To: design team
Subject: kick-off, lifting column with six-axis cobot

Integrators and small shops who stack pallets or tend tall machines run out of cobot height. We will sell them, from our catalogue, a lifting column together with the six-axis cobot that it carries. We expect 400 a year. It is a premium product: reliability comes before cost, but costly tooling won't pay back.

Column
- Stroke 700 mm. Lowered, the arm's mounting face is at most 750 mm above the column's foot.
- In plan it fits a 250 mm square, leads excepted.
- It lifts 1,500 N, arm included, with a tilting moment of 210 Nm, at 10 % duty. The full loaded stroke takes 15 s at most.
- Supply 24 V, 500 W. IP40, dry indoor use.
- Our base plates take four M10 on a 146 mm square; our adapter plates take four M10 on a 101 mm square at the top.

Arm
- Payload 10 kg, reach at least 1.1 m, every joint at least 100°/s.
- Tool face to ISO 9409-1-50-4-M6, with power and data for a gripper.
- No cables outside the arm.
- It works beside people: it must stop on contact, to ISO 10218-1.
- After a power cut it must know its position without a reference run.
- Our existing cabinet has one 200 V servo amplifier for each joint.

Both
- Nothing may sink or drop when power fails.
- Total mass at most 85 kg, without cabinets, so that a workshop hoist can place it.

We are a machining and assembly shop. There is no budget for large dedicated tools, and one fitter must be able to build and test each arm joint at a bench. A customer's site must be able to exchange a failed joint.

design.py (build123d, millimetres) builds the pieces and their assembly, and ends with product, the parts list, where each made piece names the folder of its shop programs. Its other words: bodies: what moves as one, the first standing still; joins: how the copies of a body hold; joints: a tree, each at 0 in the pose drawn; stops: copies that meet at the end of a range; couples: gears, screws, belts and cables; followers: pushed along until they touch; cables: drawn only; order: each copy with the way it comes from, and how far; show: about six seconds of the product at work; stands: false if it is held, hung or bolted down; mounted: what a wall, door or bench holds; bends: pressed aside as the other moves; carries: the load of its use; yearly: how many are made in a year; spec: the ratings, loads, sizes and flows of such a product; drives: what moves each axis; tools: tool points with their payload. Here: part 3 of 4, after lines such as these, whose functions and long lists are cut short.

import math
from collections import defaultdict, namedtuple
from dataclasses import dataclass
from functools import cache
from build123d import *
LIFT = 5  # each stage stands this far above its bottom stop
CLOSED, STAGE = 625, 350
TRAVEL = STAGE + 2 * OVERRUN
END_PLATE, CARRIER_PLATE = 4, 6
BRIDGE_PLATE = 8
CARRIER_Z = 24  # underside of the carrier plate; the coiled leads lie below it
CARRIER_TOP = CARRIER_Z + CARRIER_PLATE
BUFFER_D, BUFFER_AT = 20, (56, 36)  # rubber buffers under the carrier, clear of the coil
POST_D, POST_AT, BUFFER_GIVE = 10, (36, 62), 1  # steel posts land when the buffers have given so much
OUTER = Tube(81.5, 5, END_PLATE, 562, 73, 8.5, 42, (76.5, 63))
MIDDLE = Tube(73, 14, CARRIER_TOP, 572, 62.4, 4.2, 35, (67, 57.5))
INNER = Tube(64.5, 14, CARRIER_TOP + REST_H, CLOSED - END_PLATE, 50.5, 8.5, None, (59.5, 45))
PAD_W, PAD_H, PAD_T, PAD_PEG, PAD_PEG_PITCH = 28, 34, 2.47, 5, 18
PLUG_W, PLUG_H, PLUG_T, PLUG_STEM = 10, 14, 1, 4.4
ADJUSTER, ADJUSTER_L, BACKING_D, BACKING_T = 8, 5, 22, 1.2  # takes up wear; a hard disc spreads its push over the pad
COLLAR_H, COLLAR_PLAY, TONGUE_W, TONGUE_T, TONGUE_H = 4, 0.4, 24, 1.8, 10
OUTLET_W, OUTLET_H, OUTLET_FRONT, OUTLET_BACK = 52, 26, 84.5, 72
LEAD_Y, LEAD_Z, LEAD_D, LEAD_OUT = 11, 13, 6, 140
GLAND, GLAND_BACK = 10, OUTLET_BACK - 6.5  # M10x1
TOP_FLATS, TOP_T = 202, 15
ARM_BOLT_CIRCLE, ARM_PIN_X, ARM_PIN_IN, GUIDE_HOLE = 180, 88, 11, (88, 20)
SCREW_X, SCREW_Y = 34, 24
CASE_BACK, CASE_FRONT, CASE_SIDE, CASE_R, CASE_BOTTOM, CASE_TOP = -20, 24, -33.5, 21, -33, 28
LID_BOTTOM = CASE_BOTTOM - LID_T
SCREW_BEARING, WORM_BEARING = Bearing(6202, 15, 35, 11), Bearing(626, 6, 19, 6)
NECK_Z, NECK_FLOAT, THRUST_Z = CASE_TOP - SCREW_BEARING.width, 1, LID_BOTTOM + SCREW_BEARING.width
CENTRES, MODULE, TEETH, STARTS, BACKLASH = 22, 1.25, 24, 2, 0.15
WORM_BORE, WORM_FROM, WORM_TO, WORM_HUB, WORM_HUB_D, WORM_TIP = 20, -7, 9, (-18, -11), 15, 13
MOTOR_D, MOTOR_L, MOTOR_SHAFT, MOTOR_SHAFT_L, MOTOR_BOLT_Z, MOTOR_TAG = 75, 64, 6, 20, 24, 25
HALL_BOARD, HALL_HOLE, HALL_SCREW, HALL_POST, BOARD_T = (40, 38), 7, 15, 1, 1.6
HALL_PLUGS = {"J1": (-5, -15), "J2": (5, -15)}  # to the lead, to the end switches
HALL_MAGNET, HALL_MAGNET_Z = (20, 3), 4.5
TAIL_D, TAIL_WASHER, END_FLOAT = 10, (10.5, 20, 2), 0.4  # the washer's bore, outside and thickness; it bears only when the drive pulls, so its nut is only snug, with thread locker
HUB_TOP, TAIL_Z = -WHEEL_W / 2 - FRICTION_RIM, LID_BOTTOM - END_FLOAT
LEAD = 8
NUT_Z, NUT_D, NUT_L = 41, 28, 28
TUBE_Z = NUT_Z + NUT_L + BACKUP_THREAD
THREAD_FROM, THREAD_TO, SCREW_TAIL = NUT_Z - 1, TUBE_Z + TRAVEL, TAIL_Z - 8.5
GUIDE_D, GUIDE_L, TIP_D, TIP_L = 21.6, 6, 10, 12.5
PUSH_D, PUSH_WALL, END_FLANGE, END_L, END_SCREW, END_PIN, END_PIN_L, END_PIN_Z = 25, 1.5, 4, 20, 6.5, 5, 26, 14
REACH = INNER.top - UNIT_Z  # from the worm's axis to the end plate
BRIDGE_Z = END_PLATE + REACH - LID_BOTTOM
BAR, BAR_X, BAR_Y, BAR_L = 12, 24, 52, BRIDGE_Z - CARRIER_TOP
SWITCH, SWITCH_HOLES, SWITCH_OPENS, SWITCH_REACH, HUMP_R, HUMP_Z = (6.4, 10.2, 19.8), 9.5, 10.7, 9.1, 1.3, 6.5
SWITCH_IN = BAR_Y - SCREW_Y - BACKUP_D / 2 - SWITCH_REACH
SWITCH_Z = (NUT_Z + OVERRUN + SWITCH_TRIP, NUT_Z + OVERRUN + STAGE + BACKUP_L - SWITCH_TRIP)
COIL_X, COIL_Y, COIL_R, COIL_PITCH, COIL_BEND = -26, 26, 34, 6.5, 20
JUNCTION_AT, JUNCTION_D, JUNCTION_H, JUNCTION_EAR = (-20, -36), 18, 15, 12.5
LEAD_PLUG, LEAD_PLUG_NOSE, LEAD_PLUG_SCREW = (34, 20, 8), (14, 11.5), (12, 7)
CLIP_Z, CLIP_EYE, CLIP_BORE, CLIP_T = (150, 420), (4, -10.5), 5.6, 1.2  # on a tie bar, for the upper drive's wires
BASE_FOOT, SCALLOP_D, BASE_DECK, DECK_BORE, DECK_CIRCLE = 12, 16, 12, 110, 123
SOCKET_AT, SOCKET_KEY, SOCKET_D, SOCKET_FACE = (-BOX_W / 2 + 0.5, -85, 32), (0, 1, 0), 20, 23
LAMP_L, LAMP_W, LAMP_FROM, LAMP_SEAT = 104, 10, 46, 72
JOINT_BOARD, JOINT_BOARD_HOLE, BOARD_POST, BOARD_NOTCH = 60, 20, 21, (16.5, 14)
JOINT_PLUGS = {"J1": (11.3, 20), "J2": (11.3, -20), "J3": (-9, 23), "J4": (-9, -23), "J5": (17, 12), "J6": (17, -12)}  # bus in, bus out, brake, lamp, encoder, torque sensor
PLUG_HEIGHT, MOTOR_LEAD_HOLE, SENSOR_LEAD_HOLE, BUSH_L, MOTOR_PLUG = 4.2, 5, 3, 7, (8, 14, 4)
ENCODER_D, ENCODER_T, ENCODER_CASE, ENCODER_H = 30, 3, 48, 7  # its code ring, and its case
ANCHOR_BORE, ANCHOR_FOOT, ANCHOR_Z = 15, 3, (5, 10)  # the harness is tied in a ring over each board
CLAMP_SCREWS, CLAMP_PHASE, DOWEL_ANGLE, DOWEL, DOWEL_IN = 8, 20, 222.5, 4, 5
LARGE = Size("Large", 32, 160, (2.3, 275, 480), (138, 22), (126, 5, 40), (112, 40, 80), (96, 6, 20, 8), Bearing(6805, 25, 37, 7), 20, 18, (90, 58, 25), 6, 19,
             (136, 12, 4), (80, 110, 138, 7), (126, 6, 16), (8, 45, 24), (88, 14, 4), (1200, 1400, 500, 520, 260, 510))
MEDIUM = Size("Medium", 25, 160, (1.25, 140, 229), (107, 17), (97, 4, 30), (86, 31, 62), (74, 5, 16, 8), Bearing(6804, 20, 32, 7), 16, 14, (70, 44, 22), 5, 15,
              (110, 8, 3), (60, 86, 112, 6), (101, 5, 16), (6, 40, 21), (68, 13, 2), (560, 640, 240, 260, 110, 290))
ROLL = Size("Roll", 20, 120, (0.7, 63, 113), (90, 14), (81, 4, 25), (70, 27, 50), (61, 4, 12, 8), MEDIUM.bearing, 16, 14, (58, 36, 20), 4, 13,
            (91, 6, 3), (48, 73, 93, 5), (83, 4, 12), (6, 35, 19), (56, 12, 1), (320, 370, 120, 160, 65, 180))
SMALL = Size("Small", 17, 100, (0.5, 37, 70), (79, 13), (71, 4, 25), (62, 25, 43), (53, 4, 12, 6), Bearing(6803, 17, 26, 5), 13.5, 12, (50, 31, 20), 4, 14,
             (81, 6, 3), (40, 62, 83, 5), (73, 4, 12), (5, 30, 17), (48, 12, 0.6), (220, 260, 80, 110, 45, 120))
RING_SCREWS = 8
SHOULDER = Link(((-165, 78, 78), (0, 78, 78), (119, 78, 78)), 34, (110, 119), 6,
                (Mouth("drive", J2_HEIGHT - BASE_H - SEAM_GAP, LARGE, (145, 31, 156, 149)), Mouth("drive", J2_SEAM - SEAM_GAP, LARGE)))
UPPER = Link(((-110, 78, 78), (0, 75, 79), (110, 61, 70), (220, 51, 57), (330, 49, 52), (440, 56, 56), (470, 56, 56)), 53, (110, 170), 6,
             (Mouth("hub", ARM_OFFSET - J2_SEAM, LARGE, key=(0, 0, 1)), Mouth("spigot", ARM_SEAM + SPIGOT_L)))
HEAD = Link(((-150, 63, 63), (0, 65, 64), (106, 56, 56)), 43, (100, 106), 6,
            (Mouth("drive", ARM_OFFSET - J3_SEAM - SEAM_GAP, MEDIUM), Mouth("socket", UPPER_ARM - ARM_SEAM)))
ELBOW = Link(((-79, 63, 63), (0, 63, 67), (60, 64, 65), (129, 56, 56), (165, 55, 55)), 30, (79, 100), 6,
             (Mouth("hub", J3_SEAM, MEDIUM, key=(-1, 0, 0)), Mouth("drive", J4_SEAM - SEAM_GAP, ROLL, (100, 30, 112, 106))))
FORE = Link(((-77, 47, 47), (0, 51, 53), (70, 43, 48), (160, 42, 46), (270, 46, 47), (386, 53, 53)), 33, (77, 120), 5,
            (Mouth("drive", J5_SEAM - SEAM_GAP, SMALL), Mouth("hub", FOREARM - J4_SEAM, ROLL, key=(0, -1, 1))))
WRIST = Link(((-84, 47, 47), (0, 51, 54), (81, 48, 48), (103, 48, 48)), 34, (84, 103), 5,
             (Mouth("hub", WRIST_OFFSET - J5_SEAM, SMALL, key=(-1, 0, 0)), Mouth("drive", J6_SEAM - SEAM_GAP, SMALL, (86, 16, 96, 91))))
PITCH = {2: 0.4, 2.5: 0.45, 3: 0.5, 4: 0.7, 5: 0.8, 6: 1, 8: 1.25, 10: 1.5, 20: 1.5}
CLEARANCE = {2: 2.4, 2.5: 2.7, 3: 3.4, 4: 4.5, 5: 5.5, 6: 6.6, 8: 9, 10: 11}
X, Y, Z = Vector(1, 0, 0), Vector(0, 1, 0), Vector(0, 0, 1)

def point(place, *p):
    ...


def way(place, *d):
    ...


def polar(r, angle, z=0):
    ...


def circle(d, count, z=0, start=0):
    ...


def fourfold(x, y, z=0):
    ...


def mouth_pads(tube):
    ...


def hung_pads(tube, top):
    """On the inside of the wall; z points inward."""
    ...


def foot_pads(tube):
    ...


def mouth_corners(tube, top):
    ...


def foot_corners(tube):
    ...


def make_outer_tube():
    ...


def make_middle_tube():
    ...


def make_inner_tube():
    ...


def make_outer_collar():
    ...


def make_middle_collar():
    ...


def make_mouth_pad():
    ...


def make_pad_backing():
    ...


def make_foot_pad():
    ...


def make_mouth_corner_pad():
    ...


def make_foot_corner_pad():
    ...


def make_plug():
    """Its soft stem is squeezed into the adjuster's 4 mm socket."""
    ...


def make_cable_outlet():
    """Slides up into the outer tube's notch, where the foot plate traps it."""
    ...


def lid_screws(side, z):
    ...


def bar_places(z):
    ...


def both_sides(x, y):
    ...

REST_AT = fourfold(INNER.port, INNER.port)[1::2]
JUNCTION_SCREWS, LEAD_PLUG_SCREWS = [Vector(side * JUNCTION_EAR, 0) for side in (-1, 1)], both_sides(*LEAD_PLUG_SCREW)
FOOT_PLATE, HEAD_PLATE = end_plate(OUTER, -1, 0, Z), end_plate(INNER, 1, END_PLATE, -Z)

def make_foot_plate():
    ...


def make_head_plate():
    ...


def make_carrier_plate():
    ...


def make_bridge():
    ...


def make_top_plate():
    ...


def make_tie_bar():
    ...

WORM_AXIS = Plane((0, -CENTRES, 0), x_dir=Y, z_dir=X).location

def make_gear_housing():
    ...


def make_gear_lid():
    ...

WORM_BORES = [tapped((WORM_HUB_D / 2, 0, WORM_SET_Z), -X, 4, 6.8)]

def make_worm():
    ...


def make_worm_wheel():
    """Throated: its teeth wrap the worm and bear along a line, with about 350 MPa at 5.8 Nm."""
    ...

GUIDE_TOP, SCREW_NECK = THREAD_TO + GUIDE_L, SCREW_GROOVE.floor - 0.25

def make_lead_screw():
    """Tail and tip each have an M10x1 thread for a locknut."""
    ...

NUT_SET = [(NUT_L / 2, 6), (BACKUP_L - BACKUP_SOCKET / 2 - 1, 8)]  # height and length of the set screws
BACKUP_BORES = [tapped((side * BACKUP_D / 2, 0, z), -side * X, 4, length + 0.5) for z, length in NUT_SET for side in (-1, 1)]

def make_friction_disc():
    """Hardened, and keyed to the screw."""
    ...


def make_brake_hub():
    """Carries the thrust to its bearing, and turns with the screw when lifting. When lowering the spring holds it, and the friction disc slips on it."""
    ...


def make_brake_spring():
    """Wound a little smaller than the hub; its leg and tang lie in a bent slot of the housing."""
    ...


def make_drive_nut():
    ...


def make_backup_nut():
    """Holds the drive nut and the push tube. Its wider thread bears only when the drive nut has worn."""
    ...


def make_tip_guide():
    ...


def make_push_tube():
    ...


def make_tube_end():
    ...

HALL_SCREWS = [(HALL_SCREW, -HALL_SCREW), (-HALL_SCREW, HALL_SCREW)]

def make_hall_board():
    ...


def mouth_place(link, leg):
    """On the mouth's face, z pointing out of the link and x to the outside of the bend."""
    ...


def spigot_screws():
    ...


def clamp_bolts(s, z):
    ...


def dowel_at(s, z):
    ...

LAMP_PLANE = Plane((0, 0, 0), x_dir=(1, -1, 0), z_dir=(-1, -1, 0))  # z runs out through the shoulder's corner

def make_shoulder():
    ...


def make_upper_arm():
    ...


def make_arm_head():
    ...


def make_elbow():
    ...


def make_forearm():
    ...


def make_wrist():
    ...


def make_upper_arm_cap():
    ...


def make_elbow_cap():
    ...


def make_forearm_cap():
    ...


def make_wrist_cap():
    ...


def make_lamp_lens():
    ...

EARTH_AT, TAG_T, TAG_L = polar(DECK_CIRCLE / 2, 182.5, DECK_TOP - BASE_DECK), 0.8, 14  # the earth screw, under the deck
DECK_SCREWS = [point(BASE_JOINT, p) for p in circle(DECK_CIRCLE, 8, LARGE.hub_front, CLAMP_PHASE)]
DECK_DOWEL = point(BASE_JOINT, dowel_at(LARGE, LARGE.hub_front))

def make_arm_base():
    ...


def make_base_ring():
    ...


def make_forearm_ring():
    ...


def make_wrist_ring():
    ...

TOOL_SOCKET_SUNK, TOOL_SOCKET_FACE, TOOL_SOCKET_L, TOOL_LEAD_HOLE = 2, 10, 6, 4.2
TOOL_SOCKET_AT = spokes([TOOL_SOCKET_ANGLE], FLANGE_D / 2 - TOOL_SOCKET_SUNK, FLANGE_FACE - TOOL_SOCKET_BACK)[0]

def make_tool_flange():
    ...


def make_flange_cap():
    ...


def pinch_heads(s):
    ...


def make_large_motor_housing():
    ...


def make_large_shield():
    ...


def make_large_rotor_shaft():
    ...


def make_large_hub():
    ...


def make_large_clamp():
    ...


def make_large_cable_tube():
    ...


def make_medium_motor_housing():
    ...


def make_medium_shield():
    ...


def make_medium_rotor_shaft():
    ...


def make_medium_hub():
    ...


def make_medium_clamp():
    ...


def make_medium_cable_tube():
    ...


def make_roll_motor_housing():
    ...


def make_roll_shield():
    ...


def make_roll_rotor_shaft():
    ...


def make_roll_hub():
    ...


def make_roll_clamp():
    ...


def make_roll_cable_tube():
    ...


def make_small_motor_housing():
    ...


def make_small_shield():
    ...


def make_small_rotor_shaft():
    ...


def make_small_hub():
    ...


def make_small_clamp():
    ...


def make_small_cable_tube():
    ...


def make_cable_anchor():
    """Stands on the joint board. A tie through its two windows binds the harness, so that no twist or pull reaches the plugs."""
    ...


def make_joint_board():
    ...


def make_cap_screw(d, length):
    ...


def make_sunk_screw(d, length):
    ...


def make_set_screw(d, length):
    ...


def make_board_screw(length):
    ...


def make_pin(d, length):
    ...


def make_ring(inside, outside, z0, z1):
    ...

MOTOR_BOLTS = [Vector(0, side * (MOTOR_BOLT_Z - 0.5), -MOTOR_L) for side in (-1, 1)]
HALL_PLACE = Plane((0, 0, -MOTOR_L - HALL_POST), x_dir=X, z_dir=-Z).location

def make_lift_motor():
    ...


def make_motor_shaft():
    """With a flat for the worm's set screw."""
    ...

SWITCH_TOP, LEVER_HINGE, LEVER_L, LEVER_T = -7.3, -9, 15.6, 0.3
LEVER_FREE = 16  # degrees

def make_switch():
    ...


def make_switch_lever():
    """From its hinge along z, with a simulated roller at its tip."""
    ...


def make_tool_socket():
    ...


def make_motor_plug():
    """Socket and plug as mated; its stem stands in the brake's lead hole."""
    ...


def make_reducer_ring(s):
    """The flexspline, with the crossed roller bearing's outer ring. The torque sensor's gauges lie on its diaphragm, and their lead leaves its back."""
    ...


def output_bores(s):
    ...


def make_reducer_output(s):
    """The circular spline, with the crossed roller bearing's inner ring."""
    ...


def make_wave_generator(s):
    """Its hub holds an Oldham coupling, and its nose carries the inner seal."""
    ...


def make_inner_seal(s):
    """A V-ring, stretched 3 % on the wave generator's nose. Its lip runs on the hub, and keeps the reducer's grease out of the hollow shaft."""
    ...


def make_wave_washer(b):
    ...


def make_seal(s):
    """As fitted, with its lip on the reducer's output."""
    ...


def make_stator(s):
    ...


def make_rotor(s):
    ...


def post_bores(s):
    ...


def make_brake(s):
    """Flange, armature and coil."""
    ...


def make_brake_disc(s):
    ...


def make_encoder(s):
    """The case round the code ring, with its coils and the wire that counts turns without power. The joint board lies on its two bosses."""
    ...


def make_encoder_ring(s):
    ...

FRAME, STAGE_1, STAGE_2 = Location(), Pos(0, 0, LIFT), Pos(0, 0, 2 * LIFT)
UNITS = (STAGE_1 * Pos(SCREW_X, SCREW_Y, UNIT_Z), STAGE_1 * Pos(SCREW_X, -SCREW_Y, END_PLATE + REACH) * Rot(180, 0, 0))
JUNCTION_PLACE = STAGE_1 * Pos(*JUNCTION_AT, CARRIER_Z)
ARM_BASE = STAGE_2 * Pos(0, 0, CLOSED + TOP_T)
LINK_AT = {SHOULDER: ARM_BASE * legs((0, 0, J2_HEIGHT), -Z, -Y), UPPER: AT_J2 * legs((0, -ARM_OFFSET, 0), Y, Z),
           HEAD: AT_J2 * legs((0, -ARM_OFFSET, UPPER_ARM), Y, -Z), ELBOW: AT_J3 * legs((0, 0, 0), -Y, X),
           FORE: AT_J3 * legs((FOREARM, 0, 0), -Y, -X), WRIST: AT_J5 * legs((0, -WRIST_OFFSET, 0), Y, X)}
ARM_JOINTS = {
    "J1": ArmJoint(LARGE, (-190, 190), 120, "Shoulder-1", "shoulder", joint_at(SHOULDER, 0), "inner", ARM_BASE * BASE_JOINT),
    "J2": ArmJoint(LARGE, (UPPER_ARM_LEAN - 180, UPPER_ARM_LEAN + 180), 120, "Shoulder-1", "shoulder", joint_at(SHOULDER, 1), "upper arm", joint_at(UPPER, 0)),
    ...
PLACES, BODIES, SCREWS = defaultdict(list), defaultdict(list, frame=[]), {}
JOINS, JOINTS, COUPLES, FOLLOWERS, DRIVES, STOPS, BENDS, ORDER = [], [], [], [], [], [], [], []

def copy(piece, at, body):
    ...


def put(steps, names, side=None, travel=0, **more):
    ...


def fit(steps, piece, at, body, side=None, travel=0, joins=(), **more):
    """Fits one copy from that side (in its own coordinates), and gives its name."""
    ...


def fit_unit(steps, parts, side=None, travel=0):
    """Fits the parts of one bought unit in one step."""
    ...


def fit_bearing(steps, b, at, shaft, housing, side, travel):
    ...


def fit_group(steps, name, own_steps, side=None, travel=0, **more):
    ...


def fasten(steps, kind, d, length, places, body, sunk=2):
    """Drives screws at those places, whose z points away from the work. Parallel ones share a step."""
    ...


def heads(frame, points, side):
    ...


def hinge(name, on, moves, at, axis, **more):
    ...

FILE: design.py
def build_drive(k):
    """Drive 1 pushes the inner tube up; drive 2 hangs upside down and pushes on the foot plate. Glue on a thread is thread locker."""
    unit, stage, pushed = UNITS[k - 1], ("stage 2", "stage 1")[k - 1], ("inner", "frame")[k - 1]
    spindle, worm_body, steps, shaft_steps, motor_steps, nut_steps, tube_steps = f"screw {k}", f"worm {k}", [], [], [], [], []
    worm_at, up = unit * WORM_AXIS, way(unit, Z)
    motor_at, nut_at = worm_at * Pos(0, 0, CASE_BACK), unit * Pos(0, 0, NUT_Z + LIFT)

    housing = fit(steps, "Gear housing", unit, "middle")
    tip = fit_bearing(steps, WORM_BEARING, worm_at * Pos(0, 0, WORM_TIP), worm_body, "middle", -Z, 40)
    lead_screw = fit(shaft_steps, "Lead screw", unit, spindle)
    neck = fit_bearing(shaft_steps, SCREW_BEARING, unit * Pos(0, 0, NECK_Z), spindle, "middle", -Z, 90)
    fit(shaft_steps, "Key", unit, spindle, X, 10, [(lead_screw, "press")])
    fit_group(steps, f"spindle {k}", shaft_steps, up, 90)
    wheel = fit(steps, "Worm wheel", unit, spindle, -Z, 80)
    fit(steps, "Friction disc", unit, spindle, -Z, 55)
    brake_steps = []  # the thrust bearing is pressed on while the hub's flange lies on the anvil
    hub = fit(brake_steps, "Brake hub", unit, spindle)
    BENDS.append([fit(brake_steps, "Brake spring", unit, "middle", -Z, 45), hub])
    fit(brake_steps, "Gear lid", unit, "middle", -Z, 28)
    thrust = fit_bearing(brake_steps, SCREW_BEARING, unit * Pos(0, 0, LID_BOTTOM), spindle, "middle", -Z, 24)
    fit_group(steps, f"brake {k}", brake_steps, -up, 50)
    fit(steps, "Tail washer", unit * Pos(0, 0, TAIL_Z - TAIL_WASHER[2]), spindle, -Z, 12)
    fit(steps, "Locknut", unit * Pos(0, 0, TAIL_Z - TAIL_WASHER[2] - 5), spindle, -Z, 10, [(lead_screw, "glue")])

    motor = fit_unit(motor_steps, [("Lift motor", motor_at, "middle"), ("Lift motor shaft", motor_at, worm_body)])
    worm = fit(motor_steps, "Worm", worm_at, worm_body, Z, 25)
    JOINS.append([*fasten(motor_steps, "Set", 4, 5, heads(worm_at, [WORM_BORES[0].at], X), worm_body), worm, "glue"])
    fit(motor_steps, "Hall board", motor_at * HALL_PLACE, "middle", Z, 12)
    fasten(motor_steps, "Board", 2.5, 6, heads(motor_at * HALL_PLACE, [(x, y, BOARD_T) for x, y in HALL_SCREWS], Z), "middle")
    fit(motor_steps, "Hall magnet", motor_at * Pos(0, 0, -MOTOR_L - HALL_MAGNET_Z - HALL_MAGNET[1]), worm_body, -Z, 8, [(motor[1], "glue")])
    fit_group(steps, f"motor {k}", motor_steps, way(worm_at, -Z), 40, lead=LEAD, at=list(worm_at.position))
    fasten(steps, "Cap", 4, 70, heads(motor_at, MOTOR_BOLTS, -Z), "middle")

    backup = fit(nut_steps, "Backup nut", nut_at, pushed)
    drive_nut = fit(nut_steps, "Drive nut", nut_at, pushed, -Z, NUT_L + 3)
    set_screws = [[nut_at * Plane(b.at, z_dir=-b.along).location for b in BACKUP_BORES if b.at.Z == z] for z, _ in NUT_SET]
    keys = fasten(nut_steps, "Set", 4, NUT_SET[0][1], set_screws[0], pushed)
    fit_group(steps, f"nut {k}", nut_steps, up, THREAD_TO + TIP_L - NUT_Z, lead=LEAD, at=list(unit.position))
    guide = fit(steps, "Tip guide", unit * Pos(0, 0, THREAD_TO), spindle, Z, TIP_L + 3)
    fit(steps, "Locknut", unit * Pos(0, 0, GUIDE_TOP), spindle, Z, 10, [(lead_screw, "glue")])
    tube = fit(tube_steps, "Push tube", unit * Pos(0, 0, TUBE_Z + LIFT), pushed)
    end = fit(tube_steps, "Tube end", unit * Pos(0, 0, REACH + LIFT) * Rot(180, 0, 0), pushed, -Z, END_L)
    fit(tube_steps, "Cross pin", unit * Plane((-END_PIN_L / 2, 0, REACH + LIFT - END_PIN_Z), z_dir=X).location, pushed, Z, 30, [(end, "press"), (tube, "press")])
    fit_group(steps, f"push tube {k}", tube_steps, up, TRAVEL + 20)
    keys += fasten(steps, "Set", 4, NUT_SET[1][1], set_screws[1], pushed)
    JOINS.extend([key, backup, "glue"] for key in keys)  # their tips key the nut and the tube

    JOINS.extend([[tip[1], housing, "press"], [neck[0], lead_screw, "press"], [thrust[0], hub, "press"]])
    hinge(spindle, "middle", spindle, unit, Z)
    hinge(worm_body, "middle", worm_body, worm_at, Z)
    COUPLES.append({"follows": spindle, "drive": stage, "ratio": -360 / LEAD, "between": [lead_screw, drive_nut], "starts": STARTS})
    COUPLES.append({"follows": worm_body, "drive": spindle, "ratio": -TEETH / STARTS, "between": [worm, wheel]})
    # The rated 1,500 N and 210 Nm, the moving tubes and the guides' friction at full height ask about 2,300 N, and 2,600 N when the arm leans away from the screws.
    DRIVES.append({"joint": stage, "by": motor, "rated": 2600, "peak": 3200, "speed": 40, "brake": True})  # the force holds at 10 % duty and the speed without load
    STOPS.append({"joint": stage, "at": TRAVEL - LIFT, "between": [backup, guide]})
    return steps

def build_carrier():
    steps, plate_at = [], STAGE_1 * Pos(0, 0, CARRIER_Z)
    plate = fit(steps, "Carrier plate", plate_at, "middle")
    rests = [fit(steps, "Rest", plate_at * Pos(p + Z * CARRIER_PLATE) * Rot(180, 0, 0), "middle", -Z, 10, [(plate, "glue")]) for p in REST_AT]
    buffers = [fit(steps, "Buffer", plate_at * Pos(p), "middle", -Z, 10) for p in both_sides(*BUFFER_AT)]
    for p in both_sides(*POST_AT):
        fit(steps, "Stop post", plate_at * Pos(p), "middle", -Z, 10)
    fit(steps, "Lead junction", JUNCTION_PLACE, "middle", Z, 10)
    fasten(steps, "Cap", 2, 6, heads(JUNCTION_PLACE, [p + Z * (CARRIER_PLATE + 2) for p in JUNCTION_SCREWS], Z), "middle")
    fit_group(steps, "drive 1", build_drive(1), Z, 30)
    fasten(steps, "Sunk", 4, 30, heads(plate_at, lid_screws(1, 0), -Z), "middle")
    bars, bar_steps = [STAGE_1 * Pos(p + Z * BAR_L * (p.Y < 0)) * Rot(180 * (p.Y < 0), 0, 0) for p in bar_places(CARRIER_TOP)], []
    put(steps, [copy("Tie bar", at, "middle") for at in bars[:-1]], Z, 20)
    fit(bar_steps, "Tie bar", bars[-1], "middle")
    for z in CLIP_Z:
        fit(bar_steps, "Cable clip", bars[-1] * Pos(0, 0, z), "middle", X, 10)
    fasten(bar_steps, "Cap", 2, 6, heads(bars[-1], [(BAR / 2 + CLIP_T, -SWITCH_IN, z) for z in CLIP_Z], X), "middle")
    fit_group(steps, "tie bar with clips", bar_steps, Z, 20)
    fasten(steps, "Sunk", 5, 16, heads(plate_at, bar_places(0), -Z), "middle")
    fit_group(steps, "drive 2", build_drive(2), Z, REACH + 60)
    bridge_at = STAGE_1 * Pos(0, 0, BRIDGE_Z)
    fit(steps, "Bridge", bridge_at, "middle", Z, 40)
    fasten(steps, "Sunk", 5, 16, heads(bridge_at, bar_places(BRIDGE_PLATE), Z), "middle")
    fasten(steps, "Sunk", 4, 30, heads(bridge_at, lid_screws(-1, BRIDGE_PLATE), Z), "middle")
    for k in (1, 2):
        for end, turn, z in zip(("in", "out"), (0, 180), SWITCH_Z):
            at = bars[2 * k - 2] * Pos(BAR / 2 + SWITCH[0] * (turn > 0), -SWITCH_IN, z - LID_BOTTOM) * Rot(0, turn, 0)
            name, lever_at = f"{end} switch {k}", at * Pos(0, SWITCH_TOP, LEVER_HINGE) * Rot(LEVER_FREE, 0, 0)
            _, lever = fit_unit(steps, [("End switch", at, "middle"), ("End switch lever", lever_at, name)], -X if turn else X, 12)
            hinge(name, "middle", name, lever_at, -X, range=[0, LEVER_FREE])
            FOLLOWERS.append({"joint": name, "between": [lever, f"Backup nut-{k}"], "toward": -1})
            holes = [(BAR / 2 + SWITCH[0], -SWITCH_IN, z - LID_BOTTOM + side * SWITCH_HOLES / 2) for side in (-1, 1)]
            fasten(steps, "Cap", 2, 12, heads(bars[2 * k - 2], holes, X), "middle")
    STOPS.append({"joint": "stage 1", "at": -LIFT, "between": [buffers[0], "Foot plate-1"]})
    STOPS.append({"joint": "stage 2", "at": -LIFT, "between": ["Inner tube-1", rests[0]]})
    return steps


def close_mouth(steps, tube, name, at, body):
    """The pads hang in the gap by their lips. Each face pad is set by its adjuster, which thread locker keeps and a plug hides."""
    places = [at * p for p in mouth_pads(tube)]
    for p in hung_pads(tube, tube.top):
        pad_steps = []
        pad = fit(pad_steps, "Mouth pad", at * p, body)
        fit(pad_steps, "Pad backing", at * p, body, -Z, 5, [(pad, "press")])
        fit_group(steps, pad, pad_steps, Z, PAD_H + 5)
    put(steps, [copy("Mouth corner pad", at * p, body) for p in mouth_corners(tube, tube.top)], Z, PAD_H + 5)
    SCREWS["Pad adjuster"] = ("Set", ADJUSTER, ADJUSTER_L)
    for p in places:
        adjuster = fit(steps, "Pad adjuster", p * Pos(0, 0, -PLUG_T), body, Z, 8, [(f"{name} tube-1", "glue")])
        fit(steps, "Plug", p * Pos(0, 0, -PLUG_T), body, Z, 5, [(adjuster, "press")])
    fit(steps, f"{name} collar", at * Pos(0, 0, tube.top), body, Z, 90)
    fasten(steps, "Black", 3, 10, heads(at, fourfold(*tube.rim_screw, tube.top + COLLAR_H), Z), body)


def padded_tube(tube, name, at, body):
    steps = []
    own = fit(steps, f"{name} tube", at, body)
    for piece, places in (("Foot pad", foot_pads(tube)), ("Foot corner pad", foot_corners(tube))):
        for p in places:
            fit(steps, piece, at * p, body, Z, 8, [(own, "press")])  # a push fit; grease keeps a loose one until the next tube shuts it in
    return steps


def build_column():
    middle = padded_tube(MIDDLE, "Middle", STAGE_1, "middle")
    fit_group(middle, "inner tube", padded_tube(INNER, "Inner", STAGE_2, "inner"), Z, CLOSED)
    close_mouth(middle, MIDDLE, "Middle", STAGE_1, "middle")
    steps = []
    fit(steps, "Outer tube", FRAME, "frame")
    fit_group(steps, "moving tubes", middle, Z, CLOSED)
    close_mouth(steps, OUTER, "Outer", FRAME, "frame")
    fit_group(steps, "carrier", build_carrier(), -Z, CLOSED + 30)
    fasten(steps, "Cap", 5, 16, heads(STAGE_1, fourfold(MIDDLE.port, MIDDLE.port, CARRIER_Z), -Z), "middle")
    outlet = []
    fit(outlet, "Cable outlet", FRAME, "frame")
    for side in (-1, 1):
        lead_at = Plane((OUTLET_FRONT, side * LEAD_Y, LEAD_Z), x_dir=Y, z_dir=X).location
        fit(outlet, "Lead", lead_at, "frame", Z, 25)
        fit(outlet, "Locknut", lead_at * Pos(0, 0, OUTLET_BACK - OUTLET_FRONT - 5), "frame", -Z, 10)
    fit_group(steps, "outlet", outlet, -Z, OUTLET_H + 5)
    fit(steps, "Lead plug", JUNCTION_PLACE, "middle", -Z, 45)
    fasten(steps, "Cap", 3, 12, heads(JUNCTION_PLACE, [p - Z * LEAD_PLUG[2] for p in LEAD_PLUG_SCREWS], -Z), "middle")
    for piece, plate, at, body, side in (("Foot plate", FOOT_PLATE, FRAME, "frame", -Z), ("Head plate", HEAD_PLATE, STAGE_2 * Pos(0, 0, INNER.top), "inner", Z)):
        fit(steps, piece, at, body, side, 15)
        for d, length in ((3, 10), (4, 12)):
            fasten(steps, "Sunk", d, length, heads(at, [b.at for b in plate.bores if b.d == CLEARANCE[d]], side), body)
    for name, on, moves in (("stage 1", "frame", "middle"), ("stage 2", "middle", "inner")):
        JOINTS.insert(len([j for j in JOINTS if j["type"] == "slide"]),
                      {"name": name, "type": "slide", "on": on, "moves": moves, "at": [0, 0, CLOSED / 2], "axis": [0, 0, 1], "range": [-LIFT, TRAVEL - LIFT]})
    return steps


def build_joint(steps, name, sense=1):
    """Builds a joint on the bench, screws it into its link, and fits its seal and hub. sense: -1 if the axis points against the output."""
    j, bench, shaft_steps, shield_steps, hub_steps = ARM_JOINTS[name], [], [], [], []
    s, at, rotor_body = j.size, j.at, f"{name} rotor"
    housing = fit(bench, f"{s.name} motor housing", at, j.body)
    stator = fit(bench, f"{s.name} stator", at, j.body, -Z, 35, [(housing, "glue")])
    shaft = fit(shaft_steps, f"{s.name} rotor shaft", at, rotor_body)
    rotor = fit(shaft_steps, f"{s.name} rotor", at, rotor_body, -Z, 60, [(shaft, "glue")])
    front = fit_bearing(shaft_steps, s.bearing, at * Pos(0, 0, s.front_wall), rotor_body, j.body, Z, 50)
    # The back bearing is pressed into the shield by its outer ring. Both then slide on the shaft up to its shoulder, with retaining compound.
    shield = fit(shield_steps, f"{s.name} shield", at, j.body)
    back = fit_bearing(shield_steps, s.bearing, at * Pos(0, 0, s.shield_back), rotor_body, j.body, -Z, 12)
    fit_group(shaft_steps, f"{name} shield", shield_steps, way(at, -Z), 35)
    JOINS.extend([[front[0], shaft, "press"], [back[0], shaft, "glue"], [shield, back[1], "press"]])
    fit(bench, f"Wave washer {s.bearing.number}", at, j.body, -Z, 45)
    fit_group(bench, f"{name} shaft", shaft_steps, way(at, -Z), 85)
    fit(bench, "Lead bush", at * Pos(s.lead_r, 0, s.shield_back), j.body, -Z, 12, [(shield, "glue")])
    brake, _ = fit_unit(bench, [(f"{s.name} brake", at, j.body), (f"{s.name} brake disc", at, rotor_body)], -Z, 25)
    fasten(bench, "Cap", 3, 16, heads(at, circle(s.cup_circle, 4, s.shield_back - 3, 45), -Z), j.body)
    _, code_ring = fit_unit(bench, [(f"{s.name} encoder", at, j.body), (f"{s.name} encoder ring", at, rotor_body)], -Z, 10)
    fit(bench, "Joint board", board_at(j), j.body, Z, 10)
    fit(bench, "Cable anchor", board_at(j) * Pos(0, 0, BOARD_T), j.body, Z, 10)
    fasten(bench, "Board", 2.5, 16, heads(at, [(b.at.X, b.at.Y, s.board_face - ANCHOR_FOOT) for b in post_bores(s)], -Z), j.body)
    fit(bench, "Motor plug", at * Pos(s.lead_r, 0, s.brake_back), j.body, -Z, 20, [(brake, "glue")])
    ring, output, wave = fit_unit(bench, [(f"{s.name} flexspline", at, j.body), (f"{s.name} circular spline", j.output_at, j.output), (f"{s.name} wave generator", at, rotor_body)], Z, 45)
    JOINS.extend([[code_ring, shaft, "glue"], [wave, shaft, "glue"]])  # retaining compound keeps the wave generator on its shoulder
    fit(bench, f"{s.name} inner seal", at, rotor_body, Z, 12, [(wave, "press")])
    fit_group(steps, f"{name} drive", bench, way(at, Z), 115)
    fasten(steps, "Cap", *s.ring_screws[1:], heads(at, circle(s.ring_screws[0], RING_SCREWS, s.ring[1], 180 / RING_SCREWS), Z), j.body)
    fit(steps, f"{s.name} seal", at, j.body, Z, 18, [(j.holder, "press")])
    hub = fit(hub_steps, f"{s.name} hub", j.output_at, j.output)
    fit(hub_steps, f"{s.name} cable tube", j.output_at, j.output, Z, s.clamp_end - s.tube_end, [(hub, "glue")])
    fit_group(steps, f"{name} hub", hub_steps, way(at, Z), s.hub_front - s.tube_end)
    across, thread, length, count = s.output_screws
    fasten(steps, "Cap", thread, length, heads(j.output_at, circle(across, count, s.hub_front), Z), j.output)

    on, moves = (j.output, j.body) if name == "J1" else (j.body, j.output)
    hinge(name, on, moves, at, Z * sense, range=list(j.range))
    hinge(rotor_body, j.body, rotor_body, at, Z * sense)
    COUPLES.append({"follows": rotor_body, "drive": name, "ratio": s.ratio * (-1 if name == "J1" else 1), "between": [wave, ring if name == "J1" else output], "unit": True})
    DRIVES.append({"joint": name, "by": [stator, rotor], "rated": s.torque[1], "peak": s.torque[2], "speed": j.speed, "brake": True})
    return hub


def board_at(j):
    return j.at * Pos(0, 0, j.size.board_z) * Rot(180, 0, 0)


def fit_ring(steps, piece, link, leg, holder, body):
    fit(steps, piece, LINK_AT[link] * mouth_place(link, leg) * Pos(0, 0, -link.mouths[leg].ring[1]), body, Z, 60, [(holder, "glue")])


def fit_link(steps, name, hub, piece, at, cap):
    """Bolts the clamp into a link, slides both on to the hub of that joint, pinches the clamp, and closes the way in."""
    j, bench, clamp_steps = ARM_JOINTS[name], [], []
    s, joint, body = j.size, j.output_at, j.output
    link = fit(bench, piece, at, body)
    if body == "flange":
        fit(bench, "Tool socket", at * TOOL_SOCKET_AT, body, Z, 12)
    clamp = fit(clamp_steps, f"{s.name} clamp", joint, body, joins=[(hub, "clamp")])
    fit(clamp_steps, f"Dowel {DOWEL}x{s.dowel_l}", joint * Pos(dowel_at(s, s.hub_front - DOWEL_IN)), body, -Z, s.dowel_l, [(clamp, "press")])
    fit_group(bench, f"{name} clamp", clamp_steps, way(joint, -Z), s.clamp_end - s.seam + 5)
    fasten(bench, "Cap", *s.clamp_screws[1:], heads(joint, clamp_bolts(s, s.clamp_z), -Z), body)
    fit_group(steps, f"{name} link", bench, way(joint, Z), s.clamp_end - s.seam + 5)
    fasten(steps, "Cap", *s.pinch[:2], heads(joint, pinch_heads(s), X), body, s.clamp[2] / 2)
    fit(steps, cap, at, body, way(at.inverse() * joint, X), 25, [(link, "glue")])
    return link


def build_all():
    fit_group(ORDER, "column", build_column())
    top_at = STAGE_2 * Pos(0, 0, CLOSED)
    plate = fit(ORDER, "Top plate", top_at, "inner", Z, 20)
    fasten(ORDER, "Sunk", 10, 40, heads(top_at, fourfold(INNER.port, INNER.port, TOP_T), Z), "inner")
    for side in (-1, 1):
        fit(ORDER, "Arm pin", top_at * Pos(side * ARM_PIN_X, 0, TOP_T - ARM_PIN_IN), "inner", Z, 18, [(plate, "press")])

    turret, lamp_steps, base_steps = [], [], []
    shoulder = fit(turret, "Shoulder", LINK_AT[SHOULDER], "shoulder")
    lens = fit(lamp_steps, "Lamp lens", LINK_AT[SHOULDER], "shoulder", joins=[(shoulder, "glue")])
    fit(lamp_steps, "Lamp", LAMP_AT, "shoulder", -Z, 12, [(lens, "glue")])
    fit_group(turret, "lamp", lamp_steps, way(LAMP_AT, Z), 55)
    build_joint(turret, "J1", -1)
    fit_ring(turret, "Base ring", SHOULDER, 0, shoulder, "shoulder")
    base = fit(base_steps, "Arm base", ARM_BASE, "inner")
    fit(base_steps, f"Dowel {DOWEL}x{2 * DOWEL_IN}", ARM_BASE * Pos(DECK_DOWEL - Z * DOWEL_IN), "inner", Z, 25, [(base, "press")])
    fit_group(turret, "base", base_steps, -Z, 70)
    fasten(turret, "Cap", 5, 20, heads(ARM_BASE, [p - Z * BASE_DECK for p in DECK_SCREWS], -Z), "inner")
    fit(turret, "Earth tag", EARTH_TAG_AT, "inner", Z, 10)
    fasten(turret, "Cap", 4, 8, [EARTH_TAG_AT * Pos(0, 0, TAG_T)], "inner")
    fit(turret, "Arm socket", ARM_BASE * Plane(SOCKET_AT, z_dir=-X).location, "inner", Z, 15)
    fit_group(ORDER, "base and shoulder", turret, Z, 20)
    SCREWS["Arm bolt"] = ("Cap", 8, 25)
    for p in circle(ARM_BOLT_CIRCLE, 4, BASE_FOOT, 45):
        fit(ORDER, "Arm bolt", ARM_BASE * Pos(p), "inner", path=[[0, 0, 30], [round(p.X), round(p.Y), 0]])
    upper_arm = fit_link(ORDER, "J2", build_joint(ORDER, "J2", -1), "Upper arm", LINK_AT[UPPER], "Upper arm cap")
    fit(ORDER, "Arm head", LINK_AT[HEAD], "upper arm", way(mouth_place(HEAD, 1), -Z), 35, [(upper_arm, "glue")])
    fasten(ORDER, "White", 5, 16, [LINK_AT[HEAD] * p for p in spigot_screws()], "upper arm")
    elbow = fit_link(ORDER, "J3", build_joint(ORDER, "J3", -1), "Elbow", LINK_AT[ELBOW], "Elbow cap")
    hub = build_joint(ORDER, "J4")
    fit_ring(ORDER, "Forearm ring", ELBOW, 1, elbow, "elbow")
    fit_link(ORDER, "J4", hub, "Forearm", LINK_AT[FORE], "Forearm cap")
    wrist = fit_link(ORDER, "J5", build_joint(ORDER, "J5"), "Wrist", LINK_AT[WRIST], "Wrist cap")
    hub, flange_at = build_joint(ORDER, "J6"), ARM_JOINTS["J6"].output_at
    fit_ring(ORDER, "Wrist ring", WRIST, 1, wrist, "wrist")
    fit_link(ORDER, "J6", hub, "Tool flange", flange_at, "Flange cap")


EARTH_TAG_AT = ARM_BASE * Pos(EARTH_AT) * Rot(180, 0, 0)
LAMP_AT = LINK_AT[SHOULDER] * LAMP_PLANE.location * Pos(0, 0, LAMP_SEAT - 1)
build_all()


# ---------------------------------------------------------------- Cables
BEND = 3.05  # in diameters


def cable(d, colour, corners):
    """A cable through (body, point) corners, each of them rounded."""
    ways = [(b[1] - a[1]).normalized() for a, b in zip(corners, corners[1:])]
    through = [(*corners[0], ways[0])]
    for (body, p), before, after in zip(corners[1:], ways, ways[1:]):
        reach = BEND * d * math.tan(math.radians(before.get_angle(after)) / 2)
        through += [(body, p - before * reach, before), (body, p + after * reach, after)] if reach > 1 else [(body, p, (before + after).normalized())]
    return listed(d, colour, [*through, (*corners[-1], ways[-1])])


def listed(d, colour, through):
    kept = [t for k, t in enumerate(through) if not k or (t[1] - through[k - 1][1]).length > 1]
    return {"d": d, "finish": f"{colour} rubber", "through": [[body, [round(c, 2) for c in p], [round(c, 3) for c in to]] for body, p, to in kept]}


def on(body, frame, *points):
    return [(body, point(frame, p)) for p in points]


def coiled_lead(k):
    """From the outlet, two and a half turns in three layers, to the plug under the carrier. Lead 1 lies on the outside."""
    side, r, floor = (1, -1)[k - 1], COIL_R + COIL_PITCH * (k == 1), END_PLATE + LEAD_D / 2 + 0.2
    entry = COIL_BEND + COIL_PITCH * (k == 2)
    through = [("frame", Vector(GLAND_BACK, side * LEAD_Y, LEAD_Z), -X), ("frame", Vector(COIL_X + r + entry, COIL_Y - 4 - entry, floor), -X)]
    stations = [(0, COIL_Y), (90, COIL_Y), (180, COIL_Y), (180, -COIL_Y), (270, -COIL_Y), (0, -COIL_Y)]
    for n, (angle, y) in enumerate((3 * stations)[:15]):
        layer = (n + 1) // len(stations)
        lifted = LIFT * (n > 7)
        through.append(("middle" if lifted else "frame", Vector(COIL_X, y, floor + layer * (LEAD_D + 0.3) + lifted) + polar(r, angle), polar(1, angle + 90)))
    end = point(JUNCTION_PLACE, -LEAD_PLUG[0] / 2, -side * COIL_PITCH / 2, -LEAD_PLUG[2] / 2)
    return listed(LEAD_D, "grey", [*through, ("middle", Vector(COIL_X - r, end.Y + end.X - COIL_X + r, end.Z), -Y), ("middle", end, X)])


def drive_wires(k):
    """From the junction: the motor's pair and the Hall board's lead; and from that board, the end switches' loop."""
    unit, over = UNITS[k - 1], MOTOR_D / 2 + 12
    board = WORM_AXIS * Pos(0, 0, CASE_BACK) * HALL_PLACE
    back, plug = CASE_BACK - MOTOR_L - HALL_POST - BOARD_T - 1.8, {name: point(board, x, y, 0) for name, (x, y) in HALL_PLUGS.items()}
    eye = Vector(CLIP_EYE[0] - BAR_X, -CLIP_EYE[1] - BAR_Y) - Vector(JUNCTION_AT)
    poles = [Vector(x, -2) for x in (-7, 7, 4.5)] if k == 1 else [eye + p for p in circle(CLIP_BORE / 2, 3, 0, 90)]
    ends = (("red", MOTOR_TAG - CENTRES, 3.2), ("black", -MOTOR_TAG - CENTRES, 3.2), ("grey", plug["J1"].Y, HALL_BOARD[1] / 2 - 1))
    leads = []
    for pole, (colour, y, z) in zip(poles, ends):
        start = point(unit.inverse() * JUNCTION_PLACE, pole + Z * JUNCTION_H)
        level = over + 2.5 * len(leads)
        leads.append(cable(2.4, colour, on("middle", unit, start, (start.X, start.Y, level), (back, y, level), (back, y, z))))
    tag = Vector(BAR_X + BAR / 2 + SWITCH[0] / 2 - SCREW_X, BAR_Y - SCREW_Y - SWITCH_IN + SWITCH_TOP + SWITCH[1] + 1.5, 0)
    low, high = SWITCH_Z[0] - 8, SWITCH_Z[1] + 8
    for pole, aside, last in ((1, 5.8, [tag + Vector(1.4, 0, low)]), (-1, 7, [tag + Vector(7, 0, high), tag + Vector(1.4, 0, high)])):
        y, past = plug["J2"].Y + pole * POLE_PITCH / 2, CASE_R - 3 + pole * POLE_PITCH / 2
        leads.append(cable(WIRE, "blue", on("middle", unit, (back, y, HALL_BOARD[1] / 2 - 1), (back, y, MOTOR_D / 2 + 4), (-30, past, MOTOR_D / 2), (-18, past, low),
                                            (tag.X + aside, past, low), (tag.X + aside, tag.Y, low), *last)))
    return [*leads, cable(WIRE, "blue", on("middle", unit, tag + Z * (SWITCH_Z[0] + 8.2), tag + Z * (SWITCH_Z[1] - 8.2)))]


HARNESS, PAIR, WIRE, POLE_PITCH = 4, 1.6, 1, 1.25  # each motor cable and the bus are 4 mm across
RISE, TALLER = 18, 3  # above a board's small plugs: where the harness turns, and where the bus's plugs end
BUS, JOINT_LIST = 6, list(ARM_JOINTS.values())


def passing(n):
    """The cables that pass the hollow shaft of joint n: those of the motors beyond it, and the bus."""
    return range(n + (n > 0), BUS + 1)


def in_bundle(n, k):
    """The bus lies opposite the plug that it turns to."""
    count, (x, y) = len(passing(n)), JOINT_PLUGS["J2" if n else "J1"]
    return polar(max((HARNESS + 0.1) / 2 / math.sin(math.pi / max(count, 2)), 2.5), math.degrees(math.atan2(y, -x)) + (1 if n else -1) * 360 * (BUS - k) / count)


def alongside(start, centre):
    """The corners of a cable that begins at start and keeps its place in a bundle along the centre line."""
    corners = [start]
    for a, b, c in zip(centre, centre[1:], centre[2:]):
        before = (b - a).normalized()
        mitre = before + (c - b).normalized()
        corners.append(corners[-1] + before * ((b - corners[-1]).dot(mitre) / before.dot(mitre)))
    return corners


def spiral(x0, x1, r, turns, start=0):
    """Corners of a service loop about a link's x."""
    steps = round(6 * turns)
    return [(x0 + (x1 - x0) * k / steps, *tuple(polar(r, start + 60 * k))[:2]) for k in range(steps + 1)]


# The harness in the link that leads to each joint: body, place, and corners. Each loop takes the twist of the joint before it, and is long
# enough to come out of the next mouth, where that drive is plugged and tied before it goes in.
SLACK = [("inner", ARM_BASE, [(0, SOCKET_AT[1], SOCKET_AT[2]), (0, -55, 11), (0, 0, 9)]),
         ("shoulder", LINK_AT[SHOULDER], [(0, 28, 0), *spiral(-32, -46, 36, 2 / 3, 40)]),
         ("upper arm", LINK_AT[UPPER], [(0, 10, 0), (60, 0, 0), *spiral(110, 340, 28, 2), (400, 0, 0), (480, 0, 0)]),
         ("elbow", LINK_AT[ELBOW], [(0, -2, 0), (-8, -8, 34), (-36, -8, 20), (-36, -8, -20), (-5, -8, -36)]),
         ("forearm", LINK_AT[FORE], [(310, 0, 0), *spiral(270, 100, 25, 2, 180)]),
         ("wrist", LINK_AT[WRIST], [(0, 18, 0), (-12, 14, 30), (-14, -14, 24), (-24, -8, -8)])]


def toward_joint(n, k):
    """Cable k from the socket, or from the end of the last hollow shaft, through the link to joint n."""
    body, frame, corners = SLACK[n]
    if n == 0:
        first, aside = ARM_BASE * Plane(Vector(SOCKET_AT) + X * 9, x_dir=SOCKET_KEY, z_dir=-X).location, in_bundle(0, k)
    else:
        before = JOINT_LIST[n - 1]
        first, aside = before.at * Pos(0, 0, before.size.clamp_end if n > 1 else before.size.board_face - ANCHOR_Z[1]), in_bundle(n - 1, k)
    j = JOINT_LIST[n]
    last = [point(j.at, 0, 0, z) for z in ((j.size.clamp_end,) if n == 0 else (behind(j.size), j.size.board_face))]
    return [(body, p) for p in alongside(point(first, aside), [first.position, *[point(frame, p) for p in corners], *last])]


def behind(s):
    """Where the harness turns into a joint."""
    return s.board_face - PLUG_HEIGHT - RISE


def through_joint(n, k):
    """Cable k in the anchor of joint n, where it is tied."""
    j = JOINT_LIST[n]
    return on(j.body, j.at, in_bundle(n, k) + Z * (j.size.board_face - ANCHOR_Z[0]))


def arm_cables():
    def plug(j, name, *rises, pole=0):
        return on(j.body, board_at(j), *[Vector(*JOINT_PLUGS[name], BOARD_T + PLUG_HEIGHT + rise) + X * pole * POLE_PITCH / 2 for rise in rises])

    def arriving(n, k):
        """To the back of joint n, where cable k leaves the bundle."""
        return toward_joint(0, k) + through_joint(0, k) + on("shoulder", JOINT_LIST[0].at, in_bundle(0, k) + Z * behind(LARGE)) if n == 0 else toward_joint(n, k)[:-1]

    def leaving(n):
        """The bus, from the board of joint n into its hollow shaft."""
        j = JOINT_LIST[n]
        return plug(j, "J2", TALLER, RISE) + on(j.body, j.at, in_bundle(n, BUS) + Z * behind(j.size)) + through_joint(n, BUS)

    cables = []
    for k, j in enumerate(JOINT_LIST):
        s, at_plug = j.size, Vector(j.size.lead_r, 0, j.size.brake_back)
        corners = [corner for n in range(k) for corner in toward_joint(n, k) + through_joint(n, k)] + arriving(k, k)
        cables.append(cable(HARNESS, "orange", corners + on(j.body, j.at, (s.lead_r, 0, behind(s)), at_plug - Z * MOTOR_PLUG[1])))
        cables.append(cable(HARNESS, "orange", on(j.body, j.at, at_plug + Z * MOTOR_PLUG[2], (s.lead_r, 0, s.stator_back))))
        corners = plug(JOINT_LIST[0], "J2", TALLER, RISE) + arriving(k, BUS)[2:] if k == 1 else (leaving(k - 1) if k else []) + arriving(k, BUS)
        cables.append(cable(HARNESS, "violet", corners + plug(j, "J1", RISE, TALLER)))
        rise, beside = 3.3 * PAIR, BOARD_NOTCH[1] / 2 - 1.4
        top, rim = s.board_face - PLUG_HEIGHT - rise, JOINT_BOARD / 2 + 2
        cables.append(cable(PAIR, "black", plug(j, "J3", 0, rise) + on(j.body, j.at, polar(rim, -130, top), polar(rim, -130, s.board_z), polar(min(s.brake[0] / 2 - 1, rim), -130, s.brake_back))))
        cables.append(cable(PAIR, "grey", plug(j, "J5", 0, rise) + on(j.body, j.at, polar(rim, -35, top), *[polar(r, -35, s.board_z + 4.5) for r in (rim, ENCODER_CASE / 2)])))
        cables.append(cable(PAIR, "brown", plug(j, "J6", 0, rise) + on(j.body, j.at, (s.cup_circle / 2, beside, top), (s.cup_circle / 2, beside, s.brake_back),
                                                                    (s.cup_circle / 2, 0, s.shield_back - 5), (s.cup_circle / 2, 0, 0))))
        lug = [polar(s.cup_circle / 2 + 0.5, 45, z) for z in (s.brake_back - 3, s.shield_back - 6)]
        cables.append(cable(PAIR, "yellow", on(j.body, j.at, (s.lead_r + MOTOR_PLUG[0] / 2, 0, lug[0].Z), (s.cup_circle / 2 + 5, 2, lug[0].Z), *lug)))
    socket = point(TOOL_SOCKET_AT, 0, 0, -TOOL_SOCKET_L)
    cables.append(cable(HARNESS, "violet", leaving(5) + on("flange", JOINT_LIST[5].output_at, Z * socket.Z, socket)))
    x, y, z = SOCKET_AT[0] + 9, SOCKET_AT[1], SOCKET_AT[2] + 8
    barrel = EARTH_AT + Vector(0, -TAG_L, -2)
    cables.append(cable(2.4, "yellow", on("inner", ARM_BASE, (x, y, z), (x + 14, y, z), (x + 14, -48, z), barrel + Vector(4, -16, -14), barrel + Vector(0, -4, 0), barrel)))
    j = ARM_JOINTS["J2"]
    for colour, side in (("green", -1), ("white", 1)):
        loop = on("shoulder", LINK_AT[SHOULDER], *spiral(-22 + side, -26 + side, 44 + side, 5 / 6, 240))
        cables.append(cable(WIRE, colour, plug(j, "J4", 0, 12, pole=side) + loop + on("shoulder", LAMP_AT, (side * 1.25, 0, -12), (side * 1.25, 0, -4))))
    return cables


# ---------------------------------------------------------------- The product
def made(name, material, finish, **more):
    return {name: {"folder": name.lower().replace(" ", "_"), "material": material, "finish": finish, **more}}


def female(bores):
    return [{"male": False, "d": b.thread, "pitch": PITCH[b.thread], "from": list(b.at), "to": list(b.at + b.along * b.thread_depth)} for b in bores]


def joint_pieces(s):
    reducer = f"strain wave reducer size {s.number}, {s.ratio}:1, hollow, with crossed roller bearing, Oldham hub and built-in two-channel torque sensor"
    motor, brake = f"frameless servo motor {s.motor[0]} x {s.motor[2]}, 200 V, {s.torque[0]} Nm", f"spring-applied brake 24 V 3 W, {s.brake[2]} Nm, floating disc"
    encoder = f"inductive absolute encoder {ENCODER_CASE} mm, bore {s.end_seat}, 19 bit, multi-turn without a battery (Wiegand), 3.3 V SPI"
    bought = lambda name, what, k, finish, **more: {f"{s.name} {name}": {"bought": what, "material": "steel", "finish": finish, "grams": s.grams[k], **more}}
    return {**made(f"{s.name} motor housing", ALUMINIUM, "aluminium"), **made(f"{s.name} shield", ALUMINIUM, "aluminium"),
            **made(f"{s.name} hub", STRONG, "aluminium"), **made(f"{s.name} clamp", STRONG, "aluminium"), **made(f"{s.name} rotor shaft", "steel C45", "steel"),
            **made(f"{s.name} cable tube", "PA12", "white plastic"),
            **bought("flexspline", reducer, 0, "steel"), **bought("circular spline", reducer, 1, "blackened steel", threads=female(output_bores(s))),
            **bought("wave generator", reducer, 2, "steel"), **bought("stator", motor, 3, "copper"), **bought("rotor", motor, 4, "blackened steel"),
            **bought("brake", brake, 5, "zinc steel", threads=female(post_bores(s))),
            f"{s.name} brake disc": {"bought": brake, "material": "steel", "finish": "blackened steel", "grams": round(s.grams[5] / 8)},
            f"{s.name} encoder": {"bought": encoder, "material": "PBT-GF30", "finish": "black plastic", "grams": 14},
            f"{s.name} encoder ring": {"bought": encoder, "material": "steel", "finish": "nickel", "grams": round((ENCODER_D ** 2 - s.end_seat ** 2) / 56)},
            f"{s.name} seal": {"bought": f"rotary lip seal {s.output[0]} x {s.ring[0]}", "material": "rubber NBR", "finish": "black rubber", "grams": s.number},
            f"{s.name} inner seal": {"bought": f"V-ring shaft seal {s.end_seat + 4}", "material": "rubber NBR", "finish": "black rubber", "grams": 1},
            f"Wave washer {s.bearing.number}": {"bought": f"wave washer for bearing {s.bearing.number}, 0.3 thick, 2 high when free", "material": "spring steel", "finish": "steel", "grams": 0.5}}


ALUMINIUM, STRONG, PROFILE, CASTING, PLATE, ACETAL = "aluminium 6061-T6", "aluminium 7075-T6", "aluminium 6063-T6", "aluminium A356", "mild steel S235", "acetal (POM)"
WHITE, BLACK, GREEN = "#eceeee paint", "#232325 paint", "#62ab4c plastic"
SCREW_KINDS = {"Cap": ("ISO4762", None), "Sunk": ("ISO10642", None), "White": ("ISO10642", WHITE), "Black": ("ISO10642", BLACK), "Set": ("ISO4026", None), "Board": ("ISO7045", None)}
BEARINGS = (SCREW_BEARING, WORM_BEARING, LARGE.bearing, MEDIUM.bearing, SMALL.bearing)
LIFT_MOTOR, END_SWITCH = f"brushed DC motor {MOTOR_D} mm, 24 V, 3600 rpm, 0.9 Nm at 15 A and 10 % duty, ball bearings, rear shaft", "subminiature switch with simulated roller lever, 5 A, normally closed"


def copies(name, piece):
    return [at * piece for at in PLACES[name]]


def screws(name):
    kind, d, length = SCREWS[name]
    return copies(name, make_board_screw(length) if kind == "Board" else {"Cap": make_cap_screw, "Set": make_set_screw}.get(kind, make_sunk_screw)(d, length))


if __name__ == "__main__":
    assembly = Compound(children=[
        *copies("Outer tube", make_outer_tube()),  # Outer tube
        *copies("Middle tube", make_middle_tube()),  # Middle tube
        *copies("Inner tube", make_inner_tube()),  # Inner tube
        *copies("Outer collar", make_outer_collar()),  # Outer collar
        *copies("Middle collar", make_middle_collar()),  # Middle collar
        *copies("Cable outlet", make_cable_outlet()),  # Cable outlet
        *copies("Mouth pad", make_mouth_pad()),  # Mouth pad
        *copies("Pad backing", make_pad_backing()),  # Pad backing
        *copies("Foot pad", make_foot_pad()),  # Foot pad
        *copies("Mouth corner pad", make_mouth_corner_pad()),  # Mouth corner pad
        *copies("Foot corner pad", make_foot_corner_pad()),  # Foot corner pad
        *copies("Plug", make_plug()),  # Plug
        *copies("Foot plate", make_foot_plate()),  # Foot plate
        *copies("Head plate", make_head_plate()),  # Head plate
        *copies("Top plate", make_top_plate()),  # Top plate
        *copies("Carrier plate", make_carrier_plate()),  # Carrier plate
        *copies("Bridge", make_bridge()),  # Bridge
        *copies("Tie bar", make_tie_bar()),  # Tie bar
        *copies("Gear housing", make_gear_housing()),  # Gear housing
        *copies("Gear lid", make_gear_lid()),  # Gear lid
        *copies("Worm", make_worm()),  # Worm
        *copies("Worm wheel", make_worm_wheel()),  # Worm wheel

        *copies("Lead screw", make_lead_screw()),  # Lead screw
        *copies("Friction disc", make_friction_disc()),  # Friction disc
        *copies("Brake hub", make_brake_hub()),  # Brake hub
        *copies("Brake spring", make_brake_spring()),  # Brake spring
        *copies("Drive nut", make_drive_nut()),  # Drive nut
        *copies("Backup nut", make_backup_nut()),  # Backup nut
        *copies("Tip guide", make_tip_guide()),  # Tip guide
        *copies("Push tube", make_push_tube()),  # Push tube
        *copies("Tube end", make_tube_end()),  # Tube end
        *copies("Hall board", make_hall_board()),  # Hall board
        *copies("Joint board", make_joint_board()),  # Joint board
        *copies("Arm base", make_arm_base()),  # Arm base
        *copies("Shoulder", make_shoulder()),  # Shoulder
        *copies("Upper arm", make_upper_arm()),  # Upper arm
        *copies("Arm head", make_arm_head()),  # Arm head
        *copies("Elbow", make_elbow()),  # Elbow
        *copies("Forearm", make_forearm()),  # Forearm
        *copies("Wrist", make_wrist()),  # Wrist
        *copies("Tool flange", make_tool_flange()),  # Tool flange
        *copies("Base ring", make_base_ring()),  # Base ring
        *copies("Forearm ring", make_forearm_ring()),  # Forearm ring
        *copies("Wrist ring", make_wrist_ring()),  # Wrist ring
        *copies("Lamp lens", make_lamp_lens()),  # Lamp lens
        *copies("Large motor housing", make_large_motor_housing()),  # Large motor housing
        *copies("Large shield", make_large_shield()),  # Large shield
        *copies("Large hub", make_large_hub()),  # Large hub
        *copies("Large clamp", make_large_clamp()),  # Large clamp
        *copies("Large rotor shaft", make_large_rotor_shaft()),  # Large rotor shaft
        *copies("Large cable tube", make_large_cable_tube()),  # Large cable tube
        *copies("Large flexspline", make_reducer_ring(LARGE)),  # Large flexspline
        *copies("Large circular spline", make_reducer_output(LARGE)),  # Large circular spline
        *copies("Large wave generator", make_wave_generator(LARGE)),  # Large wave generator
        *copies("Large stator", make_stator(LARGE)),  # Large stator
        *copies("Large rotor", make_rotor(LARGE)),  # Large rotor
        *copies("Large brake", make_brake(LARGE)),  # Large brake
        *copies("Large brake disc", make_brake_disc(LARGE)),  # Large brake disc
        *copies("Large encoder", make_encoder(LARGE)),  # Large encoder
        *copies("Large encoder ring", make_encoder_ring(LARGE)),  # Large encoder ring
        *copies("Large seal", make_seal(LARGE)),  # Large seal
        *copies("Large inner seal", make_inner_seal(LARGE)),  # Large inner seal
        *copies("Medium motor housing", make_medium_motor_housing()),  # Medium motor housing
        *copies("Medium shield", make_medium_shield()),  # Medium shield
        *copies("Medium hub", make_medium_hub()),  # Medium hub
        *copies("Medium clamp", make_medium_clamp()),  # Medium clamp
        *copies("Medium rotor shaft", make_medium_rotor_shaft()),  # Medium rotor shaft
        *copies("Medium cable tube", make_medium_cable_tube()),  # Medium cable tube
        *copies("Medium flexspline", make_reducer_ring(MEDIUM)),  # Medium flexspline
        *copies("Medium circular spline", make_reducer_output(MEDIUM)),  # Medium circular spline
        *copies("Medium wave generator", make_wave_generator(MEDIUM)),  # Medium wave generator
        *copies("Medium stator", make_stator(MEDIUM)),  # Medium stator
        *copies("Medium rotor", make_rotor(MEDIUM)),  # Medium rotor
        *copies("Medium brake", make_brake(MEDIUM)),  # Medium brake
        *copies("Medium brake disc", make_brake_disc(MEDIUM)),  # Medium brake disc
        *copies("Medium encoder", make_encoder(MEDIUM)),  # Medium encoder
        *copies("Medium encoder ring", make_encoder_ring(MEDIUM)),  # Medium encoder ring
        *copies("Medium seal", make_seal(MEDIUM)),  # Medium seal
        *copies("Medium inner seal", make_inner_seal(MEDIUM)),  # Medium inner seal
        *copies("Roll motor housing", make_roll_motor_housing()),  # Roll motor housing
        *copies("Roll shield", make_roll_shield()),  # Roll shield
        *copies("Roll hub", make_roll_hub()),  # Roll hub
        *copies("Roll clamp", make_roll_clamp()),  # Roll clamp
        *copies("Roll rotor shaft", make_roll_rotor_shaft()),  # Roll rotor shaft
        *copies("Roll cable tube", make_roll_cable_tube()),  # Roll cable tube
        *copies("Roll flexspline", make_reducer_ring(ROLL)),  # Roll flexspline
        *copies("Roll circular spline", make_reducer_output(ROLL)),  # Roll circular spline
        *copies("Roll wave generator", make_wave_generator(ROLL)),  # Roll wave generator
        *copies("Roll stator", make_stator(ROLL)),  # Roll stator
        *copies("Roll rotor", make_rotor(ROLL)),  # Roll rotor
        *copies("Roll brake", make_brake(ROLL)),  # Roll brake
        *copies("Roll brake disc", make_brake_disc(ROLL)),  # Roll brake disc
        *copies("Roll encoder", make_encoder(ROLL)),  # Roll encoder
        *copies("Roll encoder ring", make_encoder_ring(ROLL)),  # Roll encoder ring
        *copies("Roll seal", make_seal(ROLL)),  # Roll seal
        *copies("Roll inner seal", make_inner_seal(ROLL)),  # Roll inner seal
        *copies("Small motor housing", make_small_motor_housing()),  # Small motor housing
        *copies("Small shield", make_small_shield()),  # Small shield
        *copies("Small hub", make_small_hub()),  # Small hub
        *copies("Small clamp", make_small_clamp()),  # Small clamp
        *copies("Small rotor shaft", make_small_rotor_shaft()),  # Small rotor shaft
        *copies("Small cable tube", make_small_cable_tube()),  # Small cable tube
        *copies("Small flexspline", make_reducer_ring(SMALL)),  # Small flexspline
        *copies("Small circular spline", make_reducer_output(SMALL)),  # Small circular spline
        *copies("Small wave generator", make_wave_generator(SMALL)),  # Small wave generator
        *copies("Small stator", make_stator(SMALL)),  # Small stator
        *copies("Small rotor", make_rotor(SMALL)),  # Small rotor
        *copies("Small brake", make_brake(SMALL)),  # Small brake
        *copies("Small brake disc", make_brake_disc(SMALL)),  # Small brake disc
        *copies("Small encoder", make_encoder(SMALL)),  # Small encoder
        *copies("Small encoder ring", make_encoder_ring(SMALL)),  # Small encoder ring
        *copies("Small seal", make_seal(SMALL)),  # Small seal
        *copies("Small inner seal", make_inner_seal(SMALL)),  # Small inner seal
        *copies("Cable anchor", make_cable_anchor()),  # Cable anchor
        *copies("Upper arm cap", make_upper_arm_cap()),  # Upper arm cap
        *copies("Elbow cap", make_elbow_cap()),  # Elbow cap
        *copies("Forearm cap", make_forearm_cap()),  # Forearm cap
        *copies("Wrist cap", make_wrist_cap()),  # Wrist cap
        *copies("Flange cap", make_flange_cap()),  # Flange cap
        *copies("Motor plug", make_motor_plug()),  # Motor plug
        *copies("Tool socket", make_tool_socket()),  # Tool socket
        *copies("Wave washer 6805", make_wave_washer(LARGE.bearing)),  # Wave washer 6805
        *copies("Wave washer 6804", make_wave_washer(MEDIUM.bearing)),  # Wave washer 6804
        *copies("Wave washer 6803", make_wave_washer(SMALL.bearing)),  # Wave washer 6803
        *copies("Dowel 4x10", make_pin(DOWEL, 2 * DOWEL_IN)),  # Dowel 4x10
        *copies("Dowel 4x20", make_pin(DOWEL, SMALL.dowel_l)),  # Dowel 4x20
        *copies("Dowel 4x22", make_pin(DOWEL, MEDIUM.dowel_l)),  # Dowel 4x22
        *copies("Dowel 4x24", make_pin(DOWEL, LARGE.dowel_l)),  # Dowel 4x24
        *copies("Lift motor", make_lift_motor()),  # Lift motor
        *copies("Lift motor shaft", make_motor_shaft()),  # Lift motor shaft
        *copies("Hall magnet", make_ring(MOTOR_SHAFT + 0.04, HALL_MAGNET[0], 0, HALL_MAGNET[1])),  # Hall magnet
        *copies("End switch", make_switch()),  # End switch
        *copies("End switch lever", make_switch_lever()),  # End switch lever
